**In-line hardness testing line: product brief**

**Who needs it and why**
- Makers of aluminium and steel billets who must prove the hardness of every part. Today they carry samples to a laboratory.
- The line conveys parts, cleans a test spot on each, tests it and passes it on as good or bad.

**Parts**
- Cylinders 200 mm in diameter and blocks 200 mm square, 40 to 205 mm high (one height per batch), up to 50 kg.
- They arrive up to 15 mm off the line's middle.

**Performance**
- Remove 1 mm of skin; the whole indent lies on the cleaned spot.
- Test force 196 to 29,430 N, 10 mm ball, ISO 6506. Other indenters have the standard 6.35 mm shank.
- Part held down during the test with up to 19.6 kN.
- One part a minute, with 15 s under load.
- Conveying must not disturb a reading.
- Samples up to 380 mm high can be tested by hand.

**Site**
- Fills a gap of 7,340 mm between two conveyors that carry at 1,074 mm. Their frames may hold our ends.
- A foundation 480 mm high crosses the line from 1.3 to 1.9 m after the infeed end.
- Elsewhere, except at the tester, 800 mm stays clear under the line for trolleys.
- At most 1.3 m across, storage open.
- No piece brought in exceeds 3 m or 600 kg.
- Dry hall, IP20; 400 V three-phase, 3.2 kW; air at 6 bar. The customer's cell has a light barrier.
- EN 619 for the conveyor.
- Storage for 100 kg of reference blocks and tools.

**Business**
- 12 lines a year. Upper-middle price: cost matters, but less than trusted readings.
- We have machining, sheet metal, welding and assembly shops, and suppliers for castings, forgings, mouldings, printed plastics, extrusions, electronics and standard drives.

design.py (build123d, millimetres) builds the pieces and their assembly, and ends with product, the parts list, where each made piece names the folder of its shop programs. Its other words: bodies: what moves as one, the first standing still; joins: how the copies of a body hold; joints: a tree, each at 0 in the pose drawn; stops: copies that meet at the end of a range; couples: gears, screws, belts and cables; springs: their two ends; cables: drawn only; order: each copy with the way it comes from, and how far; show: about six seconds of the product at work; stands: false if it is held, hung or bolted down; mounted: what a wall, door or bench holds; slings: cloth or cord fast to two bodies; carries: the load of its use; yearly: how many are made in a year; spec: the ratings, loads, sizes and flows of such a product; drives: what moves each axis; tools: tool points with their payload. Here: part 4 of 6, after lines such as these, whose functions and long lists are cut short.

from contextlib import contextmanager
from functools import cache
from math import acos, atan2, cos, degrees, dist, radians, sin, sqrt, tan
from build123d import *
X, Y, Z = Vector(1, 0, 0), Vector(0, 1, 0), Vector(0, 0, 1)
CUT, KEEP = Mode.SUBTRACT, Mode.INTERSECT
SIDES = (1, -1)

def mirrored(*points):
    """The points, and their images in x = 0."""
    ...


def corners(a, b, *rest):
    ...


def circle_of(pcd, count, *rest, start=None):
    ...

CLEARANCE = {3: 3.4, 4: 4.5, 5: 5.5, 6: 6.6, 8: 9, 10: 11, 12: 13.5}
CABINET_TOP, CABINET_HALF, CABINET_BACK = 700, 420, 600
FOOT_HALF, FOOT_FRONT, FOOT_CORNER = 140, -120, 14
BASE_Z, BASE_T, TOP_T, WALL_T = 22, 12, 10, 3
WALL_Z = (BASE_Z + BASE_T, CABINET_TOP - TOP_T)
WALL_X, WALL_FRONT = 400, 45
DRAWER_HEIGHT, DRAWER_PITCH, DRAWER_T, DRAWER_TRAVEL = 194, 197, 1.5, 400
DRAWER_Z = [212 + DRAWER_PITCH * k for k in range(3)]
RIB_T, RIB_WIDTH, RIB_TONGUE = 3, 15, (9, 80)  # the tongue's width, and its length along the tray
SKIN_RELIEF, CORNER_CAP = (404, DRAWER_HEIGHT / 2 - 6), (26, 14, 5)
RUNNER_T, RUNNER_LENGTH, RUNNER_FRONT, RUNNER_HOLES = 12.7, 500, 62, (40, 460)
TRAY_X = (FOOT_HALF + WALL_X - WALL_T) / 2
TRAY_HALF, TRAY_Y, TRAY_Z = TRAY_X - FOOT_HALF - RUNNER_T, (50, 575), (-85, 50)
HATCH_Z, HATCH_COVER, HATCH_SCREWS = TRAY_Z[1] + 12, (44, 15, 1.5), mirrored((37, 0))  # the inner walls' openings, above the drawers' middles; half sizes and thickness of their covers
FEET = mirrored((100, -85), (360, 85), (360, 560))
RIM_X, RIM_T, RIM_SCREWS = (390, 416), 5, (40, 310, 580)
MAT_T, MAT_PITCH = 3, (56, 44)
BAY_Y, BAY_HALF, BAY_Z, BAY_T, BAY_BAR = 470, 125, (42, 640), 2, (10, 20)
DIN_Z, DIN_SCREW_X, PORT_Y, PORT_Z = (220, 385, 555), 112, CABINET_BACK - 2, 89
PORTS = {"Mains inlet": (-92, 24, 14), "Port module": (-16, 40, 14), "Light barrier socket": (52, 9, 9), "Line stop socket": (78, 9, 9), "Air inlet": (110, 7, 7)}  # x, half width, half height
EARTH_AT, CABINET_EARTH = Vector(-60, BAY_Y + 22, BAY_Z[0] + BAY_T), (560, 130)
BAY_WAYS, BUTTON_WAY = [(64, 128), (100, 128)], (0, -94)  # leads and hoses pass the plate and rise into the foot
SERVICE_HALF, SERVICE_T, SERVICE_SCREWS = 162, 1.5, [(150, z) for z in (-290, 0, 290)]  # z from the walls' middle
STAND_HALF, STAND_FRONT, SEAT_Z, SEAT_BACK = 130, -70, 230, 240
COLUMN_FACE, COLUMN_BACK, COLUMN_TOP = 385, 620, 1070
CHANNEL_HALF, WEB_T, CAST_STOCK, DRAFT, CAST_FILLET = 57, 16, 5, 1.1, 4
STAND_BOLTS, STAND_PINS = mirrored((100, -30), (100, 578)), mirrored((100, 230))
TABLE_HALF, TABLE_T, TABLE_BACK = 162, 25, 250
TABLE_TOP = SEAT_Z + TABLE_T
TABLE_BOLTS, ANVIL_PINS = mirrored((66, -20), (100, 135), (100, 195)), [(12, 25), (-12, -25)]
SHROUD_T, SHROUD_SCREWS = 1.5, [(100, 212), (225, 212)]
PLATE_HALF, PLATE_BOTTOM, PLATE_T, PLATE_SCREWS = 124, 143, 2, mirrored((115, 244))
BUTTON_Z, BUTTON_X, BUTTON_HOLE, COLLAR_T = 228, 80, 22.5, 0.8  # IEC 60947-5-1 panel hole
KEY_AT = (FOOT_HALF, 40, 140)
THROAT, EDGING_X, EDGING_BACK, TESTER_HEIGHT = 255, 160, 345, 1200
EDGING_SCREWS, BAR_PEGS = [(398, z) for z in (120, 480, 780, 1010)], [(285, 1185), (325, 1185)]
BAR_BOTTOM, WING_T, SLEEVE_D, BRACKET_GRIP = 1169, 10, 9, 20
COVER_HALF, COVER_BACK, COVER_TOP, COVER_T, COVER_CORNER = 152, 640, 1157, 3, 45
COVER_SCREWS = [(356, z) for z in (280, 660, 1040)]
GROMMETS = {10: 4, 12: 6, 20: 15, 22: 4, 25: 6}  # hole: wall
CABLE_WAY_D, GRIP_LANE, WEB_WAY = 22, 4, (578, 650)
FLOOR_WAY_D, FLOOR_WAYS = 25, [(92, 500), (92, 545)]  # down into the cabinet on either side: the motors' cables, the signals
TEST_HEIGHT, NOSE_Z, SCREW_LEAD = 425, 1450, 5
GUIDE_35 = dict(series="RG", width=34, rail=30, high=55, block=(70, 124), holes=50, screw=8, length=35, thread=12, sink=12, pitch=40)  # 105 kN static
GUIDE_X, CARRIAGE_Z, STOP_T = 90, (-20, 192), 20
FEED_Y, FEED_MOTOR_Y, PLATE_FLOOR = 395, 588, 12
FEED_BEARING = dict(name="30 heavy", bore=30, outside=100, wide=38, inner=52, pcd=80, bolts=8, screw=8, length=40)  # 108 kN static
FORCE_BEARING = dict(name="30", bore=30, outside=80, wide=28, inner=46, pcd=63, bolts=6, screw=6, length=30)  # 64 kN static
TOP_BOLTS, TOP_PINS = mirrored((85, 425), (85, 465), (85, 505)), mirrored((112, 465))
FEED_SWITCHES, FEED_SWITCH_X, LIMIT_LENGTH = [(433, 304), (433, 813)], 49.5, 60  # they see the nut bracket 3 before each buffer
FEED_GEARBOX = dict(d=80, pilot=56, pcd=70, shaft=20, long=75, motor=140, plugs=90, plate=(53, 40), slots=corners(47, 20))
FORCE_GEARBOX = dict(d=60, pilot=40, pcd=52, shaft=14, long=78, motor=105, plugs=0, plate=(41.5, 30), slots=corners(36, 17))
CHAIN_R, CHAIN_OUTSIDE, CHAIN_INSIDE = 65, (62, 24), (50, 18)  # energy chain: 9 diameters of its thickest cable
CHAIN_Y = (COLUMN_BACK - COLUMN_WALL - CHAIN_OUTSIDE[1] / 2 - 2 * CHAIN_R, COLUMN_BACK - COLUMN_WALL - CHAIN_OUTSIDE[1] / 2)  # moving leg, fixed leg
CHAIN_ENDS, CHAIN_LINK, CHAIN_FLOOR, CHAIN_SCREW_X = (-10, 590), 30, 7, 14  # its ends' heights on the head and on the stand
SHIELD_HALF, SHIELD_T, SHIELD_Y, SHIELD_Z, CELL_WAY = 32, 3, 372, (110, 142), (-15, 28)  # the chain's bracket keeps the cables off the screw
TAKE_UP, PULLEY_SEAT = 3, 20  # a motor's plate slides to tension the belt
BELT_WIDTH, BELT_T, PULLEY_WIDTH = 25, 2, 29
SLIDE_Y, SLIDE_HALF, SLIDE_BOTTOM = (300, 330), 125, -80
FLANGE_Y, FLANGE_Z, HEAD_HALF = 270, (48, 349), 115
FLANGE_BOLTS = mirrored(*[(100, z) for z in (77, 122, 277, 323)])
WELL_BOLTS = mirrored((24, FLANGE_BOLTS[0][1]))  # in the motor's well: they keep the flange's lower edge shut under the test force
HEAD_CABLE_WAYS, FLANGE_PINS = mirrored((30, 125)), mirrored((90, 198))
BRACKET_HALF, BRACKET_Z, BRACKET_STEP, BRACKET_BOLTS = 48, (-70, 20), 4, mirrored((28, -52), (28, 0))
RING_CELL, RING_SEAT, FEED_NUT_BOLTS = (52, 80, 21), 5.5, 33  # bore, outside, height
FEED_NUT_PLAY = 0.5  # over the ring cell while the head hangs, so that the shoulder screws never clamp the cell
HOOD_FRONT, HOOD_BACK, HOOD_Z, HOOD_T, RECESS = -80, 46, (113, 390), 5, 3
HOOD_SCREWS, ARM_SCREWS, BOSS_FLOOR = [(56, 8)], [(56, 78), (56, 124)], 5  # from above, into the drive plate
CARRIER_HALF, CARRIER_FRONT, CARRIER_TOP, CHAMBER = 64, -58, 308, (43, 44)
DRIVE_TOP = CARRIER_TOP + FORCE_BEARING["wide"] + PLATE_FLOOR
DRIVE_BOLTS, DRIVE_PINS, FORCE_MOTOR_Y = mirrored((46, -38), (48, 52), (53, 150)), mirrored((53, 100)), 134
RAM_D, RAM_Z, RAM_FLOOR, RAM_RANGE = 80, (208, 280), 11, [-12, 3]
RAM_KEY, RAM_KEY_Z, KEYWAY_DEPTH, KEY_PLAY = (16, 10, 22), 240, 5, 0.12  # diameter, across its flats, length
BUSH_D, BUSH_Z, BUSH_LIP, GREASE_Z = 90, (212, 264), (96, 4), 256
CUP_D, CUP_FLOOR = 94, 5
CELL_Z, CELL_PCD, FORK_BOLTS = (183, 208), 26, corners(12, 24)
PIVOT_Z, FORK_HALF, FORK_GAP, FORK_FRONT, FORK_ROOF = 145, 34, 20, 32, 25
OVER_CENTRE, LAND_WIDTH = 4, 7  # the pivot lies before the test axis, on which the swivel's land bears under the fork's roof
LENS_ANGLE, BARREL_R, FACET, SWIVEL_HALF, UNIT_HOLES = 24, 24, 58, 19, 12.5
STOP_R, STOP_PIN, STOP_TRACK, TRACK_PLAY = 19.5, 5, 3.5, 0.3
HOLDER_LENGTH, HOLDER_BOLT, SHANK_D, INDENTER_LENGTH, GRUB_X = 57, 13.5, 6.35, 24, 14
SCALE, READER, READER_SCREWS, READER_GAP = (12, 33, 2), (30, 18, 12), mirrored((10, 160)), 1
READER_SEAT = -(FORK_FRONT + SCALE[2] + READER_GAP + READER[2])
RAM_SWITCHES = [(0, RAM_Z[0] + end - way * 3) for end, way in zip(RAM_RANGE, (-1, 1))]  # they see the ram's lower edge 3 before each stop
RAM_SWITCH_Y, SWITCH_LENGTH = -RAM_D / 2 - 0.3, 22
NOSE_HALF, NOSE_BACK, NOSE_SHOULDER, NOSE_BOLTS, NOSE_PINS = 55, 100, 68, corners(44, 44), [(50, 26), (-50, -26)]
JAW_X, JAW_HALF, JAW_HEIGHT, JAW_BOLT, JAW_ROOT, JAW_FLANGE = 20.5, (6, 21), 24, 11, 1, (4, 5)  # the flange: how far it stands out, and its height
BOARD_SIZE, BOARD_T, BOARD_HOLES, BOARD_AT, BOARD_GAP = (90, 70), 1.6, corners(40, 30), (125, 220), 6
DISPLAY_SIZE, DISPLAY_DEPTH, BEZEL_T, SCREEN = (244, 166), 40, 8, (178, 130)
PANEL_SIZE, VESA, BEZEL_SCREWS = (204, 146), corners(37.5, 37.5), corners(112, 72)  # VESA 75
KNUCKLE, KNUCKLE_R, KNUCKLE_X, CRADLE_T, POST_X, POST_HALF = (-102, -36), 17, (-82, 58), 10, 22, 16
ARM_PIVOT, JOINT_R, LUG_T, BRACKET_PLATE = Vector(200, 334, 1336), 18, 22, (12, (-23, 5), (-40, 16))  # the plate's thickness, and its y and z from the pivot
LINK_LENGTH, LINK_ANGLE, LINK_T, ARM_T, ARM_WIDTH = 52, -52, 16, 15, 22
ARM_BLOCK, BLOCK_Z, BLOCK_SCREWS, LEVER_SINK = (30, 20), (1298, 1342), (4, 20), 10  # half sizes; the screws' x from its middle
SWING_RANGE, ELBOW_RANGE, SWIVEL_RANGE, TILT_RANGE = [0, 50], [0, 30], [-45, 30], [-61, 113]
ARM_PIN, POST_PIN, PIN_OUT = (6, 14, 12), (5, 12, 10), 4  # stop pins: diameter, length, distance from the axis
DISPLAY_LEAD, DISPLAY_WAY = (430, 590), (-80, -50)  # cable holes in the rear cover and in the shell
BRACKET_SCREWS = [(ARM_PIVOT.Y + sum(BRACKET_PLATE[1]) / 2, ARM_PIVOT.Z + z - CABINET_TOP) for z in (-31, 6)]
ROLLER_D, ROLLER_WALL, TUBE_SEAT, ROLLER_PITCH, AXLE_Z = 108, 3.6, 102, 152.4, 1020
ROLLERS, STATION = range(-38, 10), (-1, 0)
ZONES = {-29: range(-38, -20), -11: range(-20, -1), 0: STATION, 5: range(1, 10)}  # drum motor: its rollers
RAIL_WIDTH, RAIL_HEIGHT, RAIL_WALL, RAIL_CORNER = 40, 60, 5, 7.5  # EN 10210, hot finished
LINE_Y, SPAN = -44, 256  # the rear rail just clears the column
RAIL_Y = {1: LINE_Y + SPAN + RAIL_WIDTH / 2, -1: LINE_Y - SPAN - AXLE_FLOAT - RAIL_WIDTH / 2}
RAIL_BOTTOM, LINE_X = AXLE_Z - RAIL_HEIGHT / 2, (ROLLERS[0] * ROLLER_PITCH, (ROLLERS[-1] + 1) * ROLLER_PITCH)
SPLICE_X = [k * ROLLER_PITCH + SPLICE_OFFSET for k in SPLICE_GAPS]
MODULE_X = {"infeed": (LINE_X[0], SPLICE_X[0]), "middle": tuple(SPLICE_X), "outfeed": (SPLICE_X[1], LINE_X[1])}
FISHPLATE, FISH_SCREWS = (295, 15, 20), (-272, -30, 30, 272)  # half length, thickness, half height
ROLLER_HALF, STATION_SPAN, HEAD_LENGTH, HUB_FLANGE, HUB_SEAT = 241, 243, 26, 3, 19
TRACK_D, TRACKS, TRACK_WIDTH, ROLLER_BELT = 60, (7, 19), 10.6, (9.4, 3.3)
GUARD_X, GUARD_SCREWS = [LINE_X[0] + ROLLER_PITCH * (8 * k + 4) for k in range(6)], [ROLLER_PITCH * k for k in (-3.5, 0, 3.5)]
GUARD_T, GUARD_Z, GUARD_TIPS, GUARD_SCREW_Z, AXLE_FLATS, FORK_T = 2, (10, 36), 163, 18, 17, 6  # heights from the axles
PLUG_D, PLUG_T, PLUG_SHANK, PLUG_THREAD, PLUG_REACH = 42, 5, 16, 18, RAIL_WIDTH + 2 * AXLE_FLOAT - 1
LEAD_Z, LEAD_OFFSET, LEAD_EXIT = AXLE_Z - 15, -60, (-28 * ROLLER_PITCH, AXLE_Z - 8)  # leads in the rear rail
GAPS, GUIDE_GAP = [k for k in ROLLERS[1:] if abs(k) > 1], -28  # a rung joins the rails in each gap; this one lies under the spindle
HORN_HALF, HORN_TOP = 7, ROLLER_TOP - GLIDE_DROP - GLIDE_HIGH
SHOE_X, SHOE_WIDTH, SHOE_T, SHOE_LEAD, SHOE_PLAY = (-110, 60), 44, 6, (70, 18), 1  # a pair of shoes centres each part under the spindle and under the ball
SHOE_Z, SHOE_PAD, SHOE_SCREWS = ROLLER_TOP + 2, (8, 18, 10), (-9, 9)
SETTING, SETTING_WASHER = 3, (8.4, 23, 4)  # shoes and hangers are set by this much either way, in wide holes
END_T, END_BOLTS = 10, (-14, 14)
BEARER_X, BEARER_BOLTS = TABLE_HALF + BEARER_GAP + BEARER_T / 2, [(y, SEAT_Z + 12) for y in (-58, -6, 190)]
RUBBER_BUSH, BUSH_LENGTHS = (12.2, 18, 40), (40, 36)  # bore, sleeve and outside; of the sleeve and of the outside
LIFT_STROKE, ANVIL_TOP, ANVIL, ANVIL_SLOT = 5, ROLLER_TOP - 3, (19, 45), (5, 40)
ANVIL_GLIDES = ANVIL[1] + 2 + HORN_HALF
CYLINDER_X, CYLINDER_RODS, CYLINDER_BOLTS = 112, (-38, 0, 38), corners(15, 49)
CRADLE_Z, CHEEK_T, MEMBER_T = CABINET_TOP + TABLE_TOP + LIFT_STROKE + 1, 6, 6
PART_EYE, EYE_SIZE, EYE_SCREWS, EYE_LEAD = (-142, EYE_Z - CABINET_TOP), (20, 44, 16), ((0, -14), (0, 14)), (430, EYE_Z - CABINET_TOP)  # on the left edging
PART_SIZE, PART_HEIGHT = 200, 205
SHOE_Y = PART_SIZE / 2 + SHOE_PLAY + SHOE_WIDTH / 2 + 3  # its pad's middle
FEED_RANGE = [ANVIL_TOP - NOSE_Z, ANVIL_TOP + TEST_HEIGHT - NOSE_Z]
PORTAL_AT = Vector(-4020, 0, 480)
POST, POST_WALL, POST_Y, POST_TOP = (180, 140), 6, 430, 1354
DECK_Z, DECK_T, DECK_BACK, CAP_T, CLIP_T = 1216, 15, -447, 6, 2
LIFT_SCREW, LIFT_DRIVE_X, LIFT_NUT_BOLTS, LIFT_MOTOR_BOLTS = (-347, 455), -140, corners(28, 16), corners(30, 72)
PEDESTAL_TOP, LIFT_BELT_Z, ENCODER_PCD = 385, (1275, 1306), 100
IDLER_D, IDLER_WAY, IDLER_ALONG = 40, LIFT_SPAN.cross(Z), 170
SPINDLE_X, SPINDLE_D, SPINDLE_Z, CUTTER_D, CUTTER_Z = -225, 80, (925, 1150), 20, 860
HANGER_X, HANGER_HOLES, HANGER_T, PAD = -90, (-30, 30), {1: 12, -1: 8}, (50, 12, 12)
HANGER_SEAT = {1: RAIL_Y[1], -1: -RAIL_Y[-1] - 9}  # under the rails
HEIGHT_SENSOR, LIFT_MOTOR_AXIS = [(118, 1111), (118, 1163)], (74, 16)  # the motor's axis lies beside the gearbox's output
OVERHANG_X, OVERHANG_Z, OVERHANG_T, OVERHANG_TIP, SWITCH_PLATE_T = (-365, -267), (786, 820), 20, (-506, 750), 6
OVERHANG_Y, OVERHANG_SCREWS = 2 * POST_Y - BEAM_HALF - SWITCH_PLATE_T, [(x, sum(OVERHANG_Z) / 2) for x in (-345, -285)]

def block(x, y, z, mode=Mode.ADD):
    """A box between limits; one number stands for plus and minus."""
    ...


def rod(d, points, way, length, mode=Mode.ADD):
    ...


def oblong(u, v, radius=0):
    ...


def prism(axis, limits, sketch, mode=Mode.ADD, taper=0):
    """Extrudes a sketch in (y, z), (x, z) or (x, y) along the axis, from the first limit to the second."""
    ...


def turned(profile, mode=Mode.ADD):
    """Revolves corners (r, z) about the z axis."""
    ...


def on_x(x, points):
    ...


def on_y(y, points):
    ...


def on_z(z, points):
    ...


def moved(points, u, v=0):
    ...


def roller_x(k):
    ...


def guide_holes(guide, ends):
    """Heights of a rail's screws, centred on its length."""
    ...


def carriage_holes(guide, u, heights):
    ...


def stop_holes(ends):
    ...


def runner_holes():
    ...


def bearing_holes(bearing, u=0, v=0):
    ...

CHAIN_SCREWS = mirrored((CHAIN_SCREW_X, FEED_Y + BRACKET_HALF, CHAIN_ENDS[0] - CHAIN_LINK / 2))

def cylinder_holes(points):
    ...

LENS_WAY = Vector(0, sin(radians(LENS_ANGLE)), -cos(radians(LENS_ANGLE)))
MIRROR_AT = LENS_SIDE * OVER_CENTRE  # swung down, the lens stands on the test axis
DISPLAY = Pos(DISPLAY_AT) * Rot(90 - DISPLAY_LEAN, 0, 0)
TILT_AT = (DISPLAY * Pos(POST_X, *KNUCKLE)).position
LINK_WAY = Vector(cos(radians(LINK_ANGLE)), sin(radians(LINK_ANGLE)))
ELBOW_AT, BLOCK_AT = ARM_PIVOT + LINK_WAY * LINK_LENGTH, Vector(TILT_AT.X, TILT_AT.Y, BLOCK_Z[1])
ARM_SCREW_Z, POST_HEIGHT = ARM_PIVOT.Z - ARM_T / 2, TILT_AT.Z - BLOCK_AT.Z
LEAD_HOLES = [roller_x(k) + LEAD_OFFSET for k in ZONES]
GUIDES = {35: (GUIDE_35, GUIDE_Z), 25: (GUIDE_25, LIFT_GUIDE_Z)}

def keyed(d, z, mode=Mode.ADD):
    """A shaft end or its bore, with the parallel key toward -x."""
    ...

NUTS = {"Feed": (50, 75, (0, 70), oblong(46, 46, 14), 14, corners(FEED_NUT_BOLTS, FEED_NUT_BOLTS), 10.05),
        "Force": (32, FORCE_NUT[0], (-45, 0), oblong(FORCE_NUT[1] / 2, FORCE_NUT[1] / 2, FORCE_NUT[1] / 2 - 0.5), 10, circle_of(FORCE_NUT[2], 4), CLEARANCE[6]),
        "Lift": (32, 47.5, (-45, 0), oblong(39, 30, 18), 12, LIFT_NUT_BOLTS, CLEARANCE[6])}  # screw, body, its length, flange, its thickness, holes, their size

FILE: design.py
@cache
def make_lift_motor():
    """Brake motor with a helical gearbox, hollow shaft up; origin on its flange."""
    (x, y), lid = LIFT_MOTOR_AXIS, 160
    with BuildPart() as motor:
        prism("z", (-10, 0), oblong(40, 84, 8))
        rod(64, (0, 0, -10), -Z, 36)
        prism("z", (-100, -46), oblong((-36, 104), (-44, 62), 12))  # gear case
        rod(16, (102, y + 6, -100), Z, 30)  # boss of the oil plug
        prism("z", (-126, -100), oblong((x - 56, x + 56), (y - 56, y + 42), 6))  # adaptor
        rod(10, (x + 56, y - 44, -114), -X, 4, CUT)
        for d, top, bottom in ((132, -126, -136), (144, -136, -152), (128, -152, -244), (140, -244, -304)):  # spigot, flange, frame, cowl over brake and fan
            rod(d, (x, y, top), -Z, top - bottom)
        with Locations((x, y, -304)):
            Cone(56, 66, 20, align=(Align.CENTER, Align.CENTER, Align.MAX))
        with Locations(*[Pos(x, y, -316) * Rot(0, 0, 20 * k) * Pos(62, 0, 0) for k in range(18)]):
            Box(20, 11, 18, mode=CUT)  # grille
        prism("x", (x + 30, lid - 13), oblong((y - 48, y + 28), (-234, -154), 5))  # terminal box
        prism("x", (lid - 13, lid), oblong((y - 50, y + 30), (-236, -152), 6))
        rod(14, [(lid - 25, y - 48, z) for z in (-188, -214)], -Y, 5)  # blanking plugs
        rod(18, (x, y, -190), Y, 74)  # gland
        rod(CLEARANCE[8], on_z(0, LIFT_MOTOR_BOLTS), -Z, 10, CUT)
        turned([(0, 0), (17.52, 0), (17.52, -50), (24.02, -50), (24.02, -70.04), (0, -70.04)], CUT)
    return motor.part


@cache
def make_lift_motor_hub():
    with BuildPart() as hub:
        turned([(0, -1), (17.5, -1), (17.5, -50.02), (24, -50.02), (24, -70.02), (0, -70.02)])
        keyed(20, (-50, 0), CUT)
    return hub.part


@cache
def make_keyed_shaft():
    top = LIFT_BELT_Z[1] + PULLEY_WIDTH - DECK_Z
    with BuildPart() as shaft:
        keyed(20, (-50, top))
        rod(20, (0, 0, top), Z, POST_TOP + CAP_T - DECK_Z + 40 - top)
    return shaft.part


IDLER_Z = (LIFT_BELT_Z[0] - DECK_Z - DECK_T, LIFT_BELT_Z[1] + PULLEY_WIDTH - DECK_Z - DECK_T)


@cache
def make_idler_stud():
    """Origin on the deck."""
    low, high = IDLER_Z
    with BuildPart() as stud:
        turned([(0, 0), (15, 0), (15, low - 0.02), (8.5, low - 0.02), (8.5, high + 0.02), (12, high + 0.02), (12, high + 3), (0, high + 3)])
        rod(10, (0, 0, 0), Z, 18, CUT)
    return stud.part


@cache
def make_idler_roller():
    with BuildPart() as roller:
        turned(oblong((8.52, IDLER_D / 2 - 0.02), IDLER_Z))
    return roller.part


@cache
def make_encoder():
    with BuildPart() as encoder:
        turned([(10.03, 0), (57, 0), (57, 6), (43, 6), (43, 32), (28, 36), (22, 52), (0, 52), (0, 40.1), (10.03, 40.1)])
        rod(CLEARANCE[5], on_z(0, circle_of(ENCODER_PCD, 4)), Z, 6, CUT)
    return encoder.part


@cache
def make_height_sensor():
    """Its nose points sideways, toward -y."""
    with BuildPart() as sensor:
        prism("x", (0, 14), oblong((-26, 16), 37, 3))
        block((2, 12), (-58, -26), (0, 22))
        rod(CLEARANCE[5], [(0, 0, z - sum(z for _, z in HEIGHT_SENSOR) / 2) for _, z in HEIGHT_SENSOR], X, 14, CUT)
    return sensor.part


@cache
def make_overhang_switch():
    """Its lever stops the line when a part hangs over toward the far post."""
    pivot, tip = Vector(OVERHANG_X[0] - 8, sum(OVERHANG_Z) / 2 + 2), Vector(OVERHANG_TIP)
    with BuildPart() as switch:
        prism("y", (-OVERHANG_T, 0), oblong(OVERHANG_X, OVERHANG_Z, 6))
        rod(32, (pivot.X, -2, pivot.Y), -Y, OVERHANG_T - 4)  # head
        with BuildSketch(Plane.XZ.offset(6)):
            SlotCenterPoint((pivot + tip) / 2, tip, 22)
        extrude(amount=8)
        rod(30, (tip.X, -3, tip.Y), -Y, OVERHANG_T - 6)  # shoe
        rod(CLEARANCE[5], on_y(0, OVERHANG_SCREWS), -Y, OVERHANG_T, CUT)
    return switch.part


@cache
def make_spindle_body():
    bottom, top = SPINDLE_Z
    with BuildPart() as body:
        turned([(10.02, bottom - 20), (27, bottom - 20), (27, bottom), (SPINDLE_D / 2, bottom), (SPINDLE_D / 2, top), (12, top), (12, top + 18), (0, top + 18), (0, top - 29.96), (22.02, top - 29.96), (22.02, bottom + 30), (10.02, bottom + 30)])
    return body.part


@cache
def make_spindle_rotor():
    """With the arbor for screw-on cutters."""
    bottom, top = SPINDLE_Z
    with BuildPart() as rotor:
        turned([(5, bottom - 40), (21, bottom - 40), (21, bottom - 22), (10, bottom - 22), (10, bottom + 30.02), (22, bottom + 30.02), (22, top - 29.98), (0, top - 29.98), (0, bottom - 16), (5, bottom - 16)])
    return rotor.part


@cache
def make_spot_facer():
    """Its two edges reach the centre, so that it can plunge."""
    r, seat = CUTTER_D / 2, SPINDLE_Z[0] - 40
    with BuildPart() as cutter:
        turned([(0, CUTTER_Z), (r, CUTTER_Z), (r, CUTTER_Z + 14), (r - 1, seat), (5, seat), (5, seat + 20), (0, seat + 20)])
        for s in SIDES:
            block((s * 0.5, s * (r + 1)), (0, s * 7), (CUTTER_Z, CUTTER_Z + 12), CUT)
    return cutter.part


@cache
def make_billet():
    with BuildPart() as billet:
        rod(PART_SIZE, (0, 0, 0), Z, PART_HEIGHT)
    return billet.part


@cache
def make_block():
    with BuildPart() as part:
        block(PART_SIZE / 2, PART_SIZE / 2, (0, PART_HEIGHT))
    return part.part


# ---------------------------------------------------------------- where each copy lies, in the order of assembly

AT, BODIES, JOINS, ORDER, JOINTS, COUPLES, STOPS, DRIVES = {}, {"frame": []}, [], [], [], [], [], []
FASTENERS, open_steps = {}, [ORDER]
HERE, FLIP = Location(), Rot(180, 0, 0)
STAND, HEAD, PORTAL = Pos(0, 0, CABINET_TOP), Pos(0, 0, NOSE_Z), Pos(PORTAL_AT)
PIVOT = HEAD * Pos(0, -OVER_CENTRE, PIVOT_Z)


def facing(at, way, x=None):
    return Location(Plane(Vector(at), x_dir=x, z_dir=way))


def turned_by(frame, way):
    return (frame * Pos(way)).position - frame.position


def copies(piece, places, body="frame"):
    places, known = places if isinstance(places, list) else [places], AT.setdefault(piece, [])
    names = [f"{piece}-{len(known) + k + 1}" for k in range(len(places))]
    known += places
    BODIES.setdefault(body, []).extend(names)
    return names


def put(names, way, travel=60, **more):
    open_steps[-1].append({"put": names, "from": way, "travel": travel, **more} if way is not None else {"put": names, **more})
    return names


def fit(piece, place, way, travel=60, body="frame", **joins):
    """One copy, the way it comes from, and what it is joined to: weld=[...], press=[...]."""
    name, = put(copies(piece, place, body), way, travel)
    JOINS.extend([name, other, kind] for kind, others in joins.items() for other in others)
    return name


def fit_pair(fixed, moving, place, way, travel, on, moves):
    """The two parts of a bought unit."""
    return put(copies(fixed, place, on) + copies(moving, place, moves), way, travel)


@contextmanager
def group(name, way, travel=60, **more):
    open_steps.append([])
    yield
    ORDER.append({"group": name, "steps": open_steps.pop()})
    put(["@" + name], way, travel, **more)


def screws(kind, size, length, frame, points, way, body="frame", reach=()):
    """Screws that bear at the points and are driven along way; reach: the moves that lead on from there to the open.
    Cap screws are class 12.9. In the drives, the head, the rollers and the portal, all threads get medium-strength thread locker."""
    piece = f"{kind} screw M{size}x{length}" if kind != "Tapping" else f"Tapping screw {size}x{length}"
    FASTENERS[piece] = {"Cap": "ISO4762", "Button": "ISO7380", "Set": "ISO4026", "Tapping": "TAPPING"}[kind] + " " + piece.split()[-1]
    names, out = copies(piece, [frame * facing(p, -way) for p in points], body), turned_by(frame, -way)
    return put(names, None, path=[out * (length + 2), *[turned_by(frame, move) for move in reach]]) if reach else put(names, out, length + 2)


def dowels(d, length, frame, points, way, into, body="frame"):
    """Pins pressed in along way until their inner ends reach the points."""
    piece = f"Dowel {d}x{length}"
    FASTENERS[piece] = f"ISO2338 {d}x{length}"
    names = put(copies(piece, [frame * facing(p, -way) for p in points], body), turned_by(frame, -way), length + 2)
    JOINS.extend([name, into, "press"] for name in names)
    return names


def set_fast(length, frame, points, way):
    """M8 screws on thick, wide washers, which cover holes that let a piece be set."""
    put(copies("Wide washer M8", [frame * facing(p, -way) for p in points]), turned_by(frame, -way), 12)
    screws("Cap", 8, length, frame, [Vector(p) - way * SETTING_WASHER[2] for p in points], way)


def sleeved(sleeve, kind, length, points, way):
    """M6 screws through plastic: a steel sleeve takes the clamping force."""
    put(copies(sleeve, [STAND * facing(p, way) for p in points]), -way, 32)
    put(copies("Wide washer M6", [STAND * facing(p, -way) for p in points]), -way, 12)
    screws(kind, 6, length, STAND, [Vector(p) - way * 1.6 for p in points], way)


def grommet(hole, frame, at, out, into, body="frame"):
    fit(f"Grommet {hole}", frame * facing(at, out), out, GROMMETS[hole] + 1, body, press=[into])


def earth_stud(place, length=6, body="frame"):
    """A toothed washer, which bites through the paint, and a ring lug under a screw of their own."""
    out = turned_by(place, Z)
    fit("Earth lock washer", place, out, 10, body)
    fit("Earth lug", place * Pos(0, 0, 0.5), out, 10, body)
    screws("Button", 4, length, place, [(0, 0, 1.3)], -Z, body)


def joint(name, kind, on, at, axis, limits=None, **more):
    JOINTS.append({"name": name, "type": kind, "on": on, "moves": name, "at": Vector(at), "axis": axis, **({"range": limits} if limits else {}), **more})


def stops(name, limits, low, high):
    STOPS.extend({"joint": name, "at": at, "between": pair} for at, pair in zip(limits, (low, high)))


def ball_bearing(place, way, outer, inner):
    """outer, inner: the body of each ring, and the piece that it is pressed on, if any."""
    rings = fit_pair("Bearing 6204 outer ring", "Bearing 6204 inner ring", place, way, 45, outer[0], inner[0])
    JOINS.extend([ring, seat, "press"] for ring, (_, seat) in zip(rings, (outer, inner)) if seat)
    return rings


def pulley(piece, bore, place, body):
    name = fit(piece, place, Z, 60, body)
    screws("Set", 5, 8, place, [(bore / 2 + 8, 0, PULLEY_WIDTH / 2)], -X, body, reach=[X * 50])
    return name


def belt(piece, start, end, body="frame", up=Z):
    return put(copies(piece, facing(start, up, (end - start).normalized()), body), None, in_place="threaded")[0]


def push_button(place, wall, stop):
    """place: on the panel's face. An emergency stop has its yellow collar."""
    out = turned_by(place, Z)
    if stop:
        fit("Stop collar", place, out, 10)
    fit("Stop button" if stop else "Two-hand button", place * Pos(0, 0, COLLAR_T * stop), out)
    fit("Button nut", place * Pos(0, 0, -wall) * FLIP, -out)

def lay_cabinet():
    base = fit("Cabinet base", HERE, None)
    for k, (x, y) in enumerate(FEET, 1):
        with group(f"foot {k}", -Z, 40):
            fit("Levelling foot", Pos(x, y, 0), None)
            fit("Thin nut M12", Pos(x, y, BASE_Z - 6), Z, 40)
    inner = [fit("Inner wall", Pos(s * (FOOT_HALF - WALL_T / 2), 0, 0), Z, weld=[base]) for s in SIDES]
    for z in DIN_Z:
        fit("Bay bar", Pos(0, 0, z), Y, 150, weld=inner)
    panel = fit("Centre panel", HERE, -Y, weld=[base, *inner])
    hand = {1: HERE, -1: Rot(0, 180, 0)}
    outer = [fit("Outer wall", Pos(0, 0, sum(WALL_Z) / 2) * hand[s], Z, weld=[base, wall]) for s, wall in zip(SIDES, inner)]
    for s, *walls in zip(SIDES, inner, outer):
        fit("Kick plate", Pos(s * TRAY_X, 0, 0), -Y, weld=[base, *walls])
    top = fit("Cabinet top", HERE, Z, weld=[panel, *inner, *outer])
    for at in on_z(WALL_Z[1], mirrored(*FLOOR_WAYS)):
        grommet(FLOOR_WAY_D, HERE, at, -Z, top)
    grommet(CABLE_WAY_D, HERE, (*BUTTON_WAY, CABINET_TOP), Z, top)
    for s, side in zip(SIDES, ("right", "left")):
        for level, z in enumerate(DRAWER_Z, 1):
            body, holes = f"{side} drawer {level}", [RUNNER_FRONT + y for y in RUNNER_HOLES]
            walls = [(s * FOOT_HALF, s), (s * (WALL_X - WALL_T), -s)]
            for x, inward in walls:
                runner = fit_pair("Runner channel", "Runner bar", Pos(x, RUNNER_FRONT, z) * hand[inward], -Y, 560, "frame", body)
                screws("Button", 4, 6, HERE, [(x - inward * WALL_T, y, z) for y in holes], inward * X, reach=[Z * 40])
            with group(body, -Y, 600):
                tray = fit("Drawer tray", Pos(s * TRAY_X, 0, z), None, body=body)
                grip = fit("Drawer grip", Pos(0, 0, z) * hand[s], -Y, body=body, weld=[tray])  # spot welds
                ribs = [fit("Wing rib", Pos(0, 0, z + t * (TRAY_Z[1] - 2 + RIB_T / 2)) * hand[s], t * Z, body=body, weld=[grip, tray]) for t in SIDES]
                fit("Drawer skin", Pos(0, 0, z) * hand[s], -Y, body=body, weld=[grip, *ribs])  # stitch welds
            for x, inward in walls:
                screws("Button", 4, 6, HERE, [(x + inward * (RUNNER_T + DRAWER_T), y, z) for y in holes], -inward * X, body, reach=[Z * (TRAY_Z[1] + 12), X * -(x + inward * 22)])
            joint(body, "slide", "frame", (s * TRAY_X, 300, z), -Y, [0, DRAWER_TRAVEL])
            stops(body, [0, DRAWER_TRAVEL], runner, runner)
    for s in SIDES:
        for y, z in runner_holes():  # once the drawers are in
            place = facing((s * (FOOT_HALF - WALL_T), y, z + HATCH_Z), -s * X, Y)
            fit("Hatch cover", place, -s * X)
            screws("Button", 4, 6, place, on_z(HATCH_COVER[2], HATCH_SCREWS), -Z)
        rim = fit("Rim strip", Pos(0, 0, CABINET_TOP + RIM_T / 2) * hand[s], Z)
        screws("Button", 4, 12, HERE, [(s * (RIM_X[1] - 8), y, CABINET_TOP + RIM_T) for y in RIM_SCREWS], -Z)
        fit("Corner cap", Pos(s * sum(RIM_X) / 2, CABINET_BACK - CORNER_CAP[1] / 2, CABINET_TOP + RIM_T), Z, 10, glue=[rim])
        fit("Mat", Pos(0, 0, CABINET_TOP + MAT_T / 2) * hand[s], Z, rests=[top])


def lay_screw_drive(name, plates, frame, bearing, gearbox, screw_y, motor_y, on, bolts):
    """A plate with the thrust bearing goes over the ball screw; lock nut, gearmotor on its plate, pulleys and belt follow."""
    title, screw, motor, seat = name.capitalize(), name + " screw", name + " motor", bearing["wide"]
    size, length, points = bolts
    with group(name + " drive", Z, 300):
        fit(plates[0], frame, None, body=on)
        fit_pair(*[f"Thrust bearing {bearing['name']} {ring} ring" for ring in ("outer", "inner")], frame * Pos(0, screw_y, 0), -Z, 50, on, screw)
        screws("Cap", bearing["screw"], bearing["length"], frame, on_z(bearing["screw"] + 1, bearing_holes(bearing, 0, screw_y)), Z, on)
    screws("Cap", size, length, frame, on_z(seat + PLATE_FLOOR - size - 0.5, points), -Z, on)
    fit(f"Lock nut M{bearing['bore']}", frame * Pos(0, screw_y, seat), Z, 50, screw)
    flange = frame * Pos(0, motor_y, seat)
    with group(motor, None, path=[Y * (100 if gearbox["plugs"] else 45), Z * 300]):
        fit(plates[1], flange, None, body=on)
        unit = fit_pair(title + " gearmotor", title + " gearmotor shaft", flange, -Z, 80, on, motor)
        screws("Cap", 5, 14, flange, circle_of(gearbox["pcd"], 4, PLATE_FLOOR - 5.5), -Z, on)
    screws("Cap", 5, 20, flange, on_z(PLATE_FLOOR, gearbox["slots"]), -Z, on)
    seats = [frame * Pos(0, y, seat + PLATE_FLOOR + 4) for y in (screw_y, motor_y)]
    wheels = [pulley(f"{title} screw pulley", PULLEY_SEAT, seats[0], screw), pulley(f"{title} motor pulley", gearbox["shaft"], seats[1], motor)]
    band = belt(title + " belt", *[seat.position + Z * PULLEY_WIDTH / 2 for seat in seats], on)
    for body, seat in zip((screw, motor), seats):
        joint(body, "hinge", on, seat.position, Z)
    COUPLES.append({"follows": motor, "drive": screw, "between": wheels[::-1], "belt": band})
    return unit


def lay_guides(size, frame, rails, heights, body):
    """rails: the place of each rail. The carriages slide on over its end, then the buffers go on."""
    guide, ends = GUIDES[size]
    carriages, buffers, grip = [], [], guide["rail"] - guide["sink"]
    for place in rails:
        place, out = frame * place, turned_by(frame * place, -Y)
        fit(f"Rail {size}", place, out)
        screws("Cap", guide["screw"], guide["length"], place, [(0, -grip, z) for z in guide_holes(guide, ends)], Y)
        end = size == 25
        for z in sorted(heights, reverse=end):
            clear = ends[0] - guide["block"][1] / 2 - 2 if end else ends[1] + guide["block"][1] / 2 + 2
            carriages += put(copies(f"Carriage {size}", place * Pos(0, 0, z), body), None, path=[Z * (clear - z), out * 40])
        buffers += put(copies(f"Rail buffer {size}", [place * Pos(0, 0, z) for z in stop_holes(ends)]), out)
        screws("Cap", guide["screw"], guide["length"], place, [(0, -grip, z) for z in stop_holes(ends)], Y)
    return [carriages[end], buffers[0]], [carriages[not end], buffers[1]]


def lay_feed():
    dowels(10, 20, STAND, on_z(-TOP_T, STAND_PINS), -Z, "Cabinet top-1")
    stand = fit("Stand", STAND, Z)
    screws("Cap", 12, 35, STAND, on_z(-TOP_T, STAND_BOLTS), Z)
    ends = lay_guides(35, STAND, [Pos(s * GUIDE_X, COLUMN_FACE, 0) for s in SIDES], [NOSE_Z - CABINET_TOP + z for z in CARRIAGE_Z], "head feed")
    put(copies("Limit switch", [STAND * facing((FEED_SWITCH_X, y, z), X) for y, z in FEED_SWITCHES]), X, 30)
    put(copies("Thin nut M12x1", [STAND * facing((CHANNEL_HALF + WEB_T, y, z), X, Z) for y, z in FEED_SWITCHES]), X, 30)
    for s in SIDES:
        fit("Cable grip", STAND * facing((s * (CHANNEL_HALF + WEB_T), *WEB_WAY), s * X, Y), s * X, 15, press=[stand])
    head, seat, (*_, thick, holes, _) = "head feed", BRACKET_Z[1] - RING_SEAT, NUTS["Feed"]
    with group("slide", -Y, 300):
        slide = fit("Slide", HEAD, None, body=head)
        dowels(12, 40, HEAD, on_y(SLIDE_Y[0] + 20, FLANGE_PINS), Y, slide, head)
        for at in on_y(SLIDE_Y[1], HEAD_CABLE_WAYS):
            fit("Cable grip", HEAD * facing(at, Y, X), Y, 15, head, press=[slide])
        fit("Nut bracket", HEAD, Y, body=head)
        screws("Cap", 12, 30, HEAD, on_y(SLIDE_Y[0] + 12.5, BRACKET_BOLTS), Y, head)
        fit("Clamp load cell", HEAD * Pos(0, FEED_Y, seat), Z, 40, head)
        nut = HEAD * Pos(0, FEED_Y, seat + RING_CELL[2] + FEED_NUT_PLAY)
        screw = put(copies("Feed screw", STAND * Pos(0, FEED_Y, COLUMN_TOP), "feed screw") + copies("Feed nut", nut, head), Z, 800)
        # The head hangs on these screws. Pressing down, the nut's flange bears on the ring cell alone, which so reads jaws and indenter together;
        # the feed holds that reading at the set clamping force plus the test force, and the jaws stay on the part.
        put(copies("Shoulder screw", [nut * Pos(x, y, thick) for x, y in holes], head), Z, 46)
        bracket = fit("Chain bracket", HEAD, Y, 90, head)
        grommet(10, HEAD, *on_y(FEED_Y + BRACKET_HALF + SHIELD_T, [CELL_WAY]), Y, bracket, head)
        put(copies("Energy chain", STAND) + copies("Energy chain end", HEAD, head), Y, 20)
        screws("Button", 5, 16, HEAD, [(x, CHAIN_Y[0] - CHAIN_INSIDE[1] / 2, z) for x, _, z in CHAIN_SCREWS], -Y, head)
    screws("Cap", 8, 30, HEAD, on_y(SLIDE_Y[0] + 10, carriage_holes(GUIDE_35, GUIDE_X, CARRIAGE_Z)), Y, head)
    screws("Cap", 4, 25, STAND, mirrored((CHAIN_SCREW_X, COLUMN_BACK, CHAIN_ENDS[1] - CHAIN_LINK / 2)), -Y)
    dowels(8, 30, STAND, on_z(COLUMN_TOP - 15, TOP_PINS), -Z, stand)
    motor = lay_screw_drive("feed", ("Top plate", "Feed motor plate"), STAND * Pos(0, 0, COLUMN_TOP), FEED_BEARING, FEED_GEARBOX, FEED_Y, FEED_MOTOR_Y, "frame", (12, 55, TOP_BOLTS))
    joint("head feed", "slide", "frame", (0, FEED_Y, NOSE_Z), Z, FEED_RANGE)
    stops("head feed", FEED_RANGE, *ends)
    COUPLES.append({"follows": "feed screw", "drive": "head feed", "ratio": -360 / SCREW_LEAD, "between": screw, "unit": True})
    DRIVES.append({"joint": "head feed", "by": motor, "rated": 51000, "peak": 56000, "speed": 25, "brake": True})  # 2.39 N m x 20 on a lead of 5, at 85%; the drive limits the peak


def lay_ram():
    ram, swivel, pivot = "force ram", "tool swivel", PIVOT
    cell = fit("Load cell", HEAD * Pos(0, 0, CELL_Z[0]), None, body=ram)
    fork = fit("Fork", pivot, -Z, body=ram)
    screws("Cap", 5, 20, HEAD, on_z(PIVOT_Z + FORK_ROOF, FORK_BOLTS), Z, ram)
    fit("Ram", HEAD, Z, body=ram)
    screws("Cap", 5, 20, HEAD, on_z(RAM_Z[0] + RAM_FLOOR, circle_of(CELL_PCD, 4)), -Z, ram)
    fit("Glass scale", HEAD * facing((0, -FORK_FRONT, CELL_Z[0] - SCALE[1] / 2), -Y, X), -Y, body=ram, glue=[fork])
    carrier = fit("Swivel", pivot, -Z, body=swivel)
    for s in SIDES:
        fit("Shim", pivot * facing((s * SWIVEL_HALF, 0, 0), s * X), -Z, 40, swivel)
        fit("Pivot bush", pivot * facing((s * (FORK_GAP + 0.03), 0, 0), s * X), s * X, 20, ram, press=[fork])
    with group("pivot shaft", -X, 70):
        shaft = fit("Pivot shaft", pivot * facing((0, 0, 0), X, -Y), None, body=swivel)
        fit("Prism", pivot * facing(MIRROR_AT, X, LENS_WAY), -X, 40, swivel, glue=[shaft])
    pin, = dowels(5, 18, pivot, [(STOP_TRACK - 0.5 - SWIVEL_HALF, 0, STOP_R)], X, fork, ram)
    fit("Home switch", pivot * facing((SWIVEL_HALF + 0.3, 0, STOP_R), X), X, 20, ram)
    fit("Thin nut M4x0.5", pivot * facing((FORK_HALF, 0, STOP_R), X, Y), X, 10, ram)
    stepper = fit_pair("Swivel stepper", "Swivel stepper shaft", pivot * facing((FORK_HALF, 0, 0), X, -Y), X, 30, ram, swivel)
    fit("Camera", pivot * facing((-FORK_HALF, 0, 0), -X, -Y), -X, 20, ram)
    for s in SIDES:
        for t in SIDES:
            screws("Cap", 3, 8, pivot, [(s * (FORK_HALF + 3), t * UNIT_HOLES, u * UNIT_HOLES) for u in SIDES], -s * X, ram)
    screws("Set", 4, 20, pivot, [(GRUB_X, -22.5, 0)], Y, swivel)
    holder = pivot * Pos(0, OVER_CENTRE, -FACET)
    fit("Indenter holder", holder, -Z, 20, swivel)
    screws("Cap", 4, 14, holder, mirrored((HOLDER_BOLT, 0, -6)), Z, swivel)
    fit("Indenter", holder * Pos(0, 0, -HOLDER_LENGTH), -Z, 20, swivel)
    screws("Set", 4, 6, holder, [(0, -8.6, 7 - HOLDER_LENGTH)], Y, swivel)
    lens = fit("Lens", pivot * facing(MIRROR_AT + LENS_WAY * FACET, -LENS_WAY), LENS_WAY, 20, swivel)
    fit("Ring light", pivot * facing(MIRROR_AT + LENS_WAY * 100, LENS_WAY), LENS_WAY, 30, swivel, clamp=[lens])
    joint(swivel, "hinge", ram, pivot.position, -X, [0, LENS_ANGLE])
    stops(swivel, [0, LENS_ANGLE], [carrier, fork], [carrier, pin])  # the stepper holds it against either, which takes up the gearbox's play
    DRIVES.append({"joint": swivel, "by": stepper, "rated": 1, "peak": 1.6, "speed": 30})  # 0.06 N m x 27


def lay_head():
    head, ram = "head feed", "force ram"
    with group("head", -Y, 420):
        carrier = fit("Head carrier", HEAD, None, body=head)
        bush = fit("Ram bush", HEAD, Z, 110, head, glue=[carrier])  # anaerobic retaining compound
        fit("Grease nipple", HEAD * facing((0, CARRIER_FRONT, GREASE_Z), -Y), -Y, 15, head)
        with group("ram", -Z, 280):
            lay_ram()
        fit("Ram key", HEAD * facing((0, CARRIER_FRONT, RAM_KEY_Z), Y, X), -Y, 30, head, glue=[carrier])
        cup, nut = fit("Stop cup", HEAD * Pos(0, 0, RAM_Z[1]), Z, 40, ram), HEAD * Pos(0, 0, RAM_Z[1] + CUP_FLOOR)
        screw = put(copies("Force screw", HEAD * Pos(0, 0, CARRIER_TOP), "force screw") + copies("Force nut", nut, ram), Z, 90)
        screws("Cap", 6, 25, nut, on_z(*NUTS["Force"][4:6]), -Z, ram)
        fit("Read head", HEAD * facing((0, READER_SEAT, READER_SCREWS[0][1]), Y, X), -Z, 70, head)
        screws("Cap", 3, 20, HEAD, on_y(CARRIER_FRONT, READER_SCREWS), Y, head)
        put(copies("Ram limit switch", [HEAD * facing(p, -Y) for p in on_y(RAM_SWITCH_Y, RAM_SWITCHES)], head), -Y, 30)
        put(copies("Thin nut M4x0.5", [HEAD * facing(p, -Y, X) for p in on_y(CARRIER_FRONT, RAM_SWITCHES)], head), -Y, 15)
        dowels(6, 24, HEAD, on_z(CARRIER_TOP - 11, DRIVE_PINS), -Z, carrier, head)
        motor = lay_screw_drive("force", ("Drive plate", "Motor plate"), HEAD * Pos(0, 0, CARRIER_TOP), FORCE_BEARING, FORCE_GEARBOX, 0, FORCE_MOTOR_Y, head, (10, 45, DRIVE_BOLTS))
        dowels(5, 16, HEAD, on_z(HOOD_Z[0] + 9, NOSE_PINS), Z, carrier, head)
        fit("Nose", HEAD, -Z, 130, head)
        screws("Cap", 6, 50, HEAD, on_z(JAW_HEIGHT + 51, NOSE_BOLTS), Z, head)
        put(copies("Jaw", [HEAD * Rot(0, 0, turn) * Pos(JAW_X, 0, 0) for turn in (0, 180)], head), -Z, 20)
        screws("Cap", 4, 20, HEAD, corners(JAW_X, JAW_BOLT, 10), Z, head)
        board = HEAD * facing((CARRIER_HALF, *BOARD_AT), X, Y)
        put(copies("Board spacer", [board * Pos(u, v, 0) for u, v in BOARD_HOLES], head), X, 10)
        fit("Head board", board * Pos(0, 0, BOARD_GAP), X, 20, head)
        screws("Cap", 3, 16, board, on_z(BOARD_GAP + BOARD_T, BOARD_HOLES), -Z, head)
    screws("Cap", 12, 55, HEAD, on_y(FLANGE_Y, FLANGE_BOLTS), Y, head)
    screws("Cap", 12, 55, HEAD, on_y(FLANGE_Y, WELL_BOLTS), Y, head, reach=[-Z * 100])
    for s, side in zip(SIDES, ("Right", "Left")):
        fit(side + " arm cover", HEAD, s * X, 130, head)
    hood = fit("Head hood", HEAD, -Y, 140, head)
    fit("Front panel", HEAD, -Y, 20, head, glue=[hood])
    screws("Cap", 4, 12, HEAD, on_z(DRIVE_TOP + BOSS_FLOOR, mirrored(*HOOD_SCREWS, *ARM_SCREWS)), -Z, head, reach=[Z * 40])
    joint(ram, "slide", head, (0, 0, NOSE_Z + RAM_KEY_Z), Z, RAM_RANGE)
    stops(ram, RAM_RANGE, [cup, bush], [cup, "Drive plate-1"])
    COUPLES.append({"follows": "force screw", "drive": ram, "ratio": -360 / SCREW_LEAD, "between": screw, "unit": True})
    DRIVES.append({"joint": ram, "by": motor, "rated": 32500, "peak": 36000, "speed": 5})  # 0.64 N m x 50 on a lead of 5, at 81%; the drive limits the peak


HEADS = {}  # each roller's body, the piece that its belts run on, and its axle


def lay_roller(k, on):
    station, body = k in STATION, f"roller {k - ROLLERS[0] + 1}"
    kind, place = "Station" if station else "Roller", facing((roller_x(k), LINE_Y, AXLE_Z), Y, X)
    if k in ZONES:
        name = "Station drum motor" if station else "Drum motor"
        unit = fit_pair(name + " stator", name + " shell", place, Z, 110, on, body)
        HEADS[k] = body, unit[1], unit[0]
        DRIVES.append({"joint": body, "by": unit, "rated": 12, "peak": 24, "speed": 212})  # 50 W, 0.2 m/s
    else:
        front, back = place * Pos(0, 0, -ROLLER_HALF), place * Pos(0, 0, ROLLER_HALF) * FLIP
        with group(body, Z, 110):
            tube = fit("Roller tube", place, None, body=body)
            hub = fit("Plain hub", front, -Y, 30, body, press=[tube])
            axle = f"{kind} axle-{len(AT.get(kind + ' axle', [])) + 1}"
            ball_bearing(front, -Y, (body, hub), (on, axle))
            fit(kind + " axle", place, Y, 2 * SPAN, on)
            hub = fit("Belt hub", back, Y, 70, body, press=[tube])
            ball_bearing(back, Y, (body, hub), (on, axle))
        HEADS[k] = body, hub, axle
    joint(body, "hinge", on, place.position, Y)


def lay_belt(k, motor, on):
    """From roller k to the next."""
    y = LINE_Y + ROLLER_HALF - TRACKS[k % 2]
    band = belt("Roller belt", *[Vector(roller_x(i), y, AXLE_Z) for i in (k, k + 1)], on, Y)
    follower, driver = (HEADS[k], HEADS[k + 1]) if k < motor else (HEADS[k + 1], HEADS[k])
    COUPLES.append({"follows": follower[0], "drive": driver[0], "between": [follower[1], driver[1]], "belt": band})


def lay_glides(points, seat, body="frame"):
    for at in on_z(HORN_TOP, points):
        fit("Glide", Pos(at), Z, 12, body, press=[seat])


def lay_shoe_pads(x, bar, body="frame"):
    for s in SIDES:
        fit("Shoe pad", Pos(x, s * SHOE_Y, SHOE_Z), Z, 20, body, weld=[bar])


def lay_shoes(x, body="frame"):
    """They are set to a gauge block that is centred under the tool."""
    for s in SIDES:
        place = Pos(x, s * SHOE_Y, SHOE_Z + SHOE_T / 2)
        fit("Centring shoe", place * (HERE if s > 0 else FLIP), Z, 20, body)
        screws("Button", 5, 14, place, [(0, y, SHOE_T / 2) for y in SHOE_SCREWS], -Z, body)


def lay_table():
    lift = "station lift"
    with group("table", -Y, 520):
        fit("Table", STAND, None)
        for s in SIDES:
            cylinder = fit_pair("Lift cylinder", "Lift cylinder rods", STAND * Pos(s * CYLINDER_X, 0, SEAT_Z), -Z, 40, "frame", lift)
        screws("Cap", 5, 30, STAND, on_z(TABLE_TOP - 5.5, cylinder_holes(CYLINDER_BOLTS)), -Z)
    screws("Cap", 12, 30, STAND, on_z(TABLE_TOP - 12.5, TABLE_BOLTS), -Z)
    joint(lift, "slide", "frame", (CYLINDER_X, 0, CRADLE_Z), Z, [-LIFT_STROKE, 0])
    stops(lift, [-LIFT_STROKE, 0], cylinder, cylinder)
    DRIVES.append({"joint": lift, "by": cylinder, "rated": 1500, "peak": 1500, "speed": 50})  # two bores of 40 at 6 bar


def lay_station():
    lift = "station lift"
    with group("cradle", Z, 140):
        webs = {1: fit("Cradle member", Pos(0, LINE_Y, 0), None, body=lift)}
        cheeks = [fit("Cradle cheek", Pos(0, LINE_Y + s * (STATION_SPAN + CHEEK_T / 2), 0), s * Y, body=lift, weld=[webs[1]]) for s in SIDES]
        webs[0] = fit("Cradle bar", HERE, Z, 100, lift, weld=cheeks)
        webs[-1] = fit("Cradle member", Pos(0, LINE_Y, 0) * Rot(0, 0, 180), -X, body=lift, weld=cheeks)
        lay_shoe_pads(0, webs[0], lift)
    for k, web in webs.items():
        lay_glides([(k * ROLLER_PITCH, LINE_Y * (1 + s) if k else s * ANVIL_GLIDES) for s in SIDES], web, lift)
    screws("Button", 6, 16, HERE, on_z(CRADLE_Z + MEMBER_T, cylinder_holes([(0, y) for y in CYLINDER_RODS[::2]])), -Z, lift, reach=[Z * 140])
    with group("station rollers", Z, 140):
        for k in STATION:
            lay_roller(k, lift)
        lay_belt(STATION[0], STATION[1], lift)
    JOINS.extend([HEADS[k][2], cheek, "rests"] for k in STATION for cheek in cheeks)
    lay_shoes(0, lift)
    with group("anvil", Z, 140):
        anvil = fit("Anvil", STAND * Pos(0, 0, TABLE_TOP), None, rests=["Table-1"])
        dowels(8, 30, STAND, on_z(TABLE_TOP + 19, ANVIL_PINS), Z, anvil)


# name: x, rail, width, height, depth, slices, what is bought, grams
MODULES = {"Terminal row": (-92, 0, 56, 60, 48, 8, "DIN-rail terminal blocks 2.5 mm2 with earth terminals", 180),
           "Power supply": (-10, 0, 105, 90, 55, 1, "low-profile DIN-rail power supply 110-230 V to 24 V 6.25 A", 310),
           "Safety relay": (66, 0, 45, 100, 76, 3, "two-channel safety relay 24 V, PL e, in slices for stop circuits, light barrier and enabling buttons", 260),
           "Air valve": (104.5, 0, 30, 90, 60, 1, "DIN-rail 3/2 solenoid valve 24 V 1 W", 160),
           "PLC": (0, 1, 196, 100, 76, 8, "modular PLC 24 V: CPU, digital in and out, two six-wire bridge, RS-422 counter and stepper modules", 900),
           "Feed drive": (-56, 2, 105, 140, 55, 1, "flat servo drive 110-230 V 6 A on a DIN clip, with safe torque off and brake output", 750),
           "Force drive": (56, 2, 105, 140, 55, 1, "flat servo drive 110-230 V 3 A on a DIN clip, with safe torque off", 700)}


def lay_electrics():
    face = BAY_Y + BAY_T
    earth_stud(facing((WALL_T - FOOT_HALF, *CABINET_EARTH), X, Y))
    with group("electrics plate", Y, 150):
        plate = fit("Electrics plate", HERE, None)
        for name, (x, *_) in PORTS.items():
            fit(name, Pos(x, PORT_Y, PORT_Z), Y, 40, snap=[plate])
        earth_stud(Pos(EARTH_AT))
        fit("Thin nut M4", Pos(EARTH_AT - Z * (BAY_T + 2)), -Z, 10)
        for at in on_y(face, BAY_WAYS):
            grommet(CABLE_WAY_D, HERE, at, Y, plate)
    rails = put(copies("DIN rail", [Pos(0, face, z) for z in DIN_Z]), Y, 20)
    screws("Cap", 5, 12, HERE, on_y(face + 1, mirrored(*[(DIN_SCREW_X, z) for z in DIN_Z])), -Y)
    for name, (x, row, *_) in MODULES.items():
        fit(name, Pos(x, face, DIN_Z[row]), Y, 30, snap=[rails[row]])
    fit("Service cover", HERE, Y, 20)
    screws("Button", 4, 6, HERE, on_y(CABINET_BACK + SERVICE_T, moved(mirrored(*SERVICE_SCREWS), 0, sum(WALL_Z) / 2)), -Y)


def lay_display():
    """Four joints, each set by a lever whose stud is also its pin."""
    swing, elbow, swivel, tilt = ("display " + name for name in ("swing", "elbow", "swivel", "tilt"))
    (d, long, r), bracket, pin_floor = ARM_PIN, "Arm bracket-1", Z * (PIN_OUT - ARM_PIN[1])
    swing_pin, = dowels(d, long, Pos(ARM_PIVOT), [LINK_WAY * r + pin_floor], -Z, bracket)
    link = fit("Arm link", facing(ARM_PIVOT, Z, LINK_WAY), Z, 30, swing)
    swing_lever = fit("Swing lever", facing(ARM_PIVOT - Z * LUG_T, -Z, Vector(2, -1).normalized()), -Z, 40, swing)
    with group("display arm", None, path=[-Z * 6, X * 120]):
        arm = fit("Display arm", Pos(ELBOW_AT), None, body=elbow)
        elbow_pin, = dowels(d, long, Pos(ELBOW_AT), [LINK_WAY * r + pin_floor], -Z, arm, elbow)
        seat = fit("Arm block", Pos(BLOCK_AT), -Y, 20, elbow)
        screws("Cap", 5, 20, HERE, [(BLOCK_AT.X + x, BLOCK_AT.Y + ARM_BLOCK[1] + 12, ARM_SCREW_Z) for x in BLOCK_SCREWS], -Y, elbow)
    elbow_lever = fit("Elbow lever", facing(ELBOW_AT - Z * ARM_T, -Z, X), -Z, 40, swing)
    with group("tilt post", Z, 30):
        post = fit("Tilt post", Pos(TILT_AT), None, body=swivel)
        d, long, r = POST_PIN
        post_pin, = dowels(d, long, Pos(BLOCK_AT), [(-r, 0, long - PIN_OUT)], Z, post, swivel)
    post_lever = fit("Post lever", facing((BLOCK_AT.X, BLOCK_AT.Y, BLOCK_Z[0] + LEVER_SINK), -Z, -X), -Z, 60, swivel)
    out = turned_by(DISPLAY, Z)
    with group("display", Z, 60):
        fit("Display shell", DISPLAY, None, body=tilt)
        fit("Panel PC", DISPLAY, out, 40, tilt)
        fit("Display bezel", DISPLAY, out, 20, tilt)
        screws("Tapping", 3.5, 13, DISPLAY, on_z(-BEZEL_T - 7.5, BEZEL_SCREWS), Z, tilt)
        cradle = fit("Display cradle", DISPLAY, -out, 60, tilt)
        screws("Cap", 4, 20, DISPLAY, on_z(-DISPLAY_DEPTH - CRADLE_T, VESA), Z, tilt)
    tilt_lever = fit("Tilt lever", facing(TILT_AT + X * (KNUCKLE_X[1] - POST_X), X, -Z), X, 90, swivel)
    for name, on, at, limits, clamp, stop in ((swing, "frame", ARM_PIVOT, SWING_RANGE, [swing_lever, bracket], [link, swing_pin]), (elbow, swing, ELBOW_AT, ELBOW_RANGE, [elbow_lever, arm], [link, elbow_pin]),
                                              (swivel, elbow, BLOCK_AT, SWIVEL_RANGE, [post_lever, seat], [seat, post_pin])):
        joint(name, "hinge", on, at, Z, limits, holds_by=clamp)
        stops(name, limits, stop, stop)
    joint(tilt, "hinge", swivel, TILT_AT, X, TILT_RANGE, holds_by=[tilt_lever, cradle])


LOWER_FOLDS = (NOSE_Z + FLANGE_Z[0] - CABINET_TOP - TABLE_TOP, 10, THROAT + 6, SLIDE_Y[0] - 6, 80)
UPPER_FOLDS = (CABINET_TOP + BAR_BOTTOM - NOSE_Z - FLANGE_Z[1], 8, THROAT + 14, SLIDE_Y[0] - 4, 0)

def lay_covers():
    shroud = fit("Foot shroud", STAND, -Y, 400)
    for s in SIDES:
        screws("Button", 4, 10, STAND, on_x(s * FOOT_HALF, SHROUD_SCREWS), -s * X)
    holder = fit("Key holder", STAND * Pos(KEY_AT), X, 20, glue=[shroud])
    put(copies("Hex key", STAND * Pos(KEY_AT) * Pos(9, 0, 0)), None, path=[Z * 2, X * 40])
    JOINS.append(["Hex key-1", holder, "rests"])
    with group("front plate", -Y):
        fit("Front plate", STAND, None)
        for x in (-BUTTON_X, 0, BUTTON_X):
            push_button(STAND * facing((x, FOOT_FRONT - PLATE_T, BUTTON_Z), -Y), PLATE_T, x == 0)
    screws("Button", 4, 10, STAND, on_y(FOOT_FRONT - PLATE_T, PLATE_SCREWS), Y)
    for s, side in zip(SIDES, ("Right", "Left")):
        if s > 0:
            with group("right edging", X):
                fit("Right edging", STAND, None)
                fit("Arm bracket", Pos(ARM_PIVOT), X, 20)
                sleeved("Long sleeve", "Cap", 30, on_x(EDGING_X - BRACKET_GRIP, BRACKET_SCREWS), X)
        else:
            fit("Top bar", STAND, -X, 30)
            fit("Left edging", STAND, -X)
        sleeved("Short sleeve", "Button", 20, on_x(s * (STAND_HALF + WING_T), EDGING_SCREWS), -s * X)
    put(copies("Lower folding cover", STAND * Pos(0, 0, TABLE_TOP)), -Y, 20)
    put(copies("Upper folding cover", HEAD * Pos(0, 0, FLANGE_Z[1])), -Y, 20)
    JOINS.extend([cover + " folding cover-1", other, "glue"] for cover, end in (("Lower", "Table-1"), ("Upper", "Top bar-1")) for other in (end, "Head carrier-1"))  # self-adhesive hook-and-loop flanges
    with group("rear cover", Y, 320):
        cover = fit("Rear cover", STAND, None)
        fit("Rear lid", STAND, Z, 20, glue=[cover])  # solvent cement
        fit("Rear floor", STAND, -Z, 20, glue=[cover])
    grommet(CABLE_WAY_D, STAND, (COVER_HALF, *DISPLAY_LEAD), X, cover)  # both are slit, and go round their cables last
    grommet(10, STAND, (-COVER_HALF, *EYE_LEAD), -X, cover)
    for s in SIDES:
        screws("Tapping", 3.5, 13, STAND, on_x(s * COVER_HALF, COVER_SCREWS), -s * X)


def on_rail(side, x=0, y=0):
    return Pos(x, RAIL_Y[side] + y, AXLE_Z)


def lay_module(module):
    """Two rails with their rungs, welded as a ladder; returns the rails, and the bearers if it has them."""
    (start, end), bearers = MODULE_X[module], {}
    rails = {-1: fit(f"Front {module} rail", on_rail(-1), None)}
    gaps = [k for k in GAPS if start < k * ROLLER_PITCH < end]
    rungs = [fit("Guide rung" if k == GUIDE_GAP else "Rung", Pos(k * ROLLER_PITCH, 0, 0), Y, 20, weld=[rails[-1]]) for k in gaps]
    rails[1] = fit(f"Rear {module} rail", on_rail(1), Y, 20, weld=rungs)
    for k in ZONES:
        if k not in STATION and start < roller_x(k) < end:
            fit("Torque fork", Pos(roller_x(k), LINE_Y + SPAN, AXLE_Z), -Y, 20, weld=[rails[1]])
    for s, rail in rails.items():
        for x, way in zip(LINE_X, (-1, 1)):
            if x in (start, end):
                fit("Rail cap", on_rail(s, x + way * END_T / 2), way * X, 20, weld=[rail])
        if GUIDE_GAP in gaps:
            fit("Tapped pad", Pos(PORTAL_AT.X + HANGER_X, s * HANGER_SEAT[s], RAIL_BOTTOM - PAD[2]), -Z, 20, weld=[rail])
        if start < 0 < end:
            bearers[s] = fit("Bearer", Pos(s * BEARER_X, 0, 0), -Z, weld=rails.values())
    if GUIDE_GAP in gaps:
        lay_shoe_pads(GUIDE_GAP * ROLLER_PITCH, rungs[gaps.index(GUIDE_GAP)])
        grommet(22, HERE, *on_y(RAIL_Y[1] + RAIL_WIDTH / 2, [LEAD_EXIT]), Y, rails[1])
    for k, bar in zip(gaps, rungs):
        lay_glides([(k * ROLLER_PITCH, 0)], bar)
    for x in LEAD_HOLES:
        if start < x < end:
            grommet(10, HERE, (x, RAIL_Y[1] - RAIL_WIDTH / 2, LEAD_Z), -Y, rails[1])
    return rails, bearers


def lay_conveyor():
    with group("outfeed module", None, path=[Z * 10, -Y * 800]):
        rails, bearers = lay_module("outfeed")
    for s in SIDES:  # each bush is pressed in until its sleeve meets the table
        for y, z in BEARER_BOLTS:
            bush, _ = fit_pair("Rubber bush", "Bush sleeve", STAND * facing((s * TABLE_HALF, y, z), s * X), s * X, 45, "frame", "frame")
            JOINS.append([bush, bearers[s], "press"])
        screws("Cap", 12, 55, STAND, on_x(s * (TABLE_HALF + BUSH_LENGTHS[0]), BEARER_BOLTS), -s * X)
    for module, x in zip(("middle", "infeed"), SPLICE_X[::-1]):
        splice = lambda holes: screws("Cap", 12, 20, HERE, [on_rail(s, x + u, RAIL_WIDTH / 2).position for s in SIDES for u in holes], -Y)
        put(copies("Fishplate", [on_rail(s, x, RAIL_WIDTH / 2 - RAIL_WALL) for s in SIDES]), -X, FISHPLATE[0] + 5)
        splice(FISH_SCREWS[2:])
        with group(module + " module", -X, FISHPLATE[0] + 5):
            lay_module(module)
        splice(FISH_SCREWS[:2])
    lay_station()
    for motor, zone in ZONES.items():
        if zone == STATION:
            continue
        lay_roller(zone[0], "frame")
        for k in zone:  # a roller is screwed fast once both its belts are on
            if k + 1 in zone:
                lay_roller(k + 1, "frame")
                lay_belt(k, motor, "frame")
            screws("Cap", 10, 20, HERE, [(roller_x(k), LINE_Y + SPAN + RAIL_WALL, AXLE_Z)], -Y, reach=[Y * RAIL_WIDTH])
            fit("Axle plug", facing((roller_x(k), LINE_Y - SPAN - PLUG_REACH, AXLE_Z), -Y, X), -Y, PLUG_REACH + PLUG_THREAD)
    lay_shoes(GUIDE_GAP * ROLLER_PITCH)
    guards = [Pos(x, RAIL_Y[1] + RAIL_WIDTH / 2, AXLE_Z) for x in GUARD_X]
    put(copies("Belt guard", guards), Z, 30)
    screws("Button", 4, 6, HERE, [guard.position + Vector(x, GUARD_T, GUARD_SCREW_Z) for guard in guards for x in GUARD_SCREWS], -Y)
    for k in STATION:
        fit("Blind plug", facing((roller_x(k), RAIL_Y[-1] - RAIL_WIDTH / 2, AXLE_Z), -Y, X), -Y, 20, press=[rails[-1]])
    eye = STAND * facing(*on_y(THROAT, [PART_EYE]), -Y, X)
    fit("Part sensor", eye, -Y, 20)
    screws("Tapping", 3.5, 25, eye, on_z(EYE_SIZE[2], EYE_SCREWS), -Z)
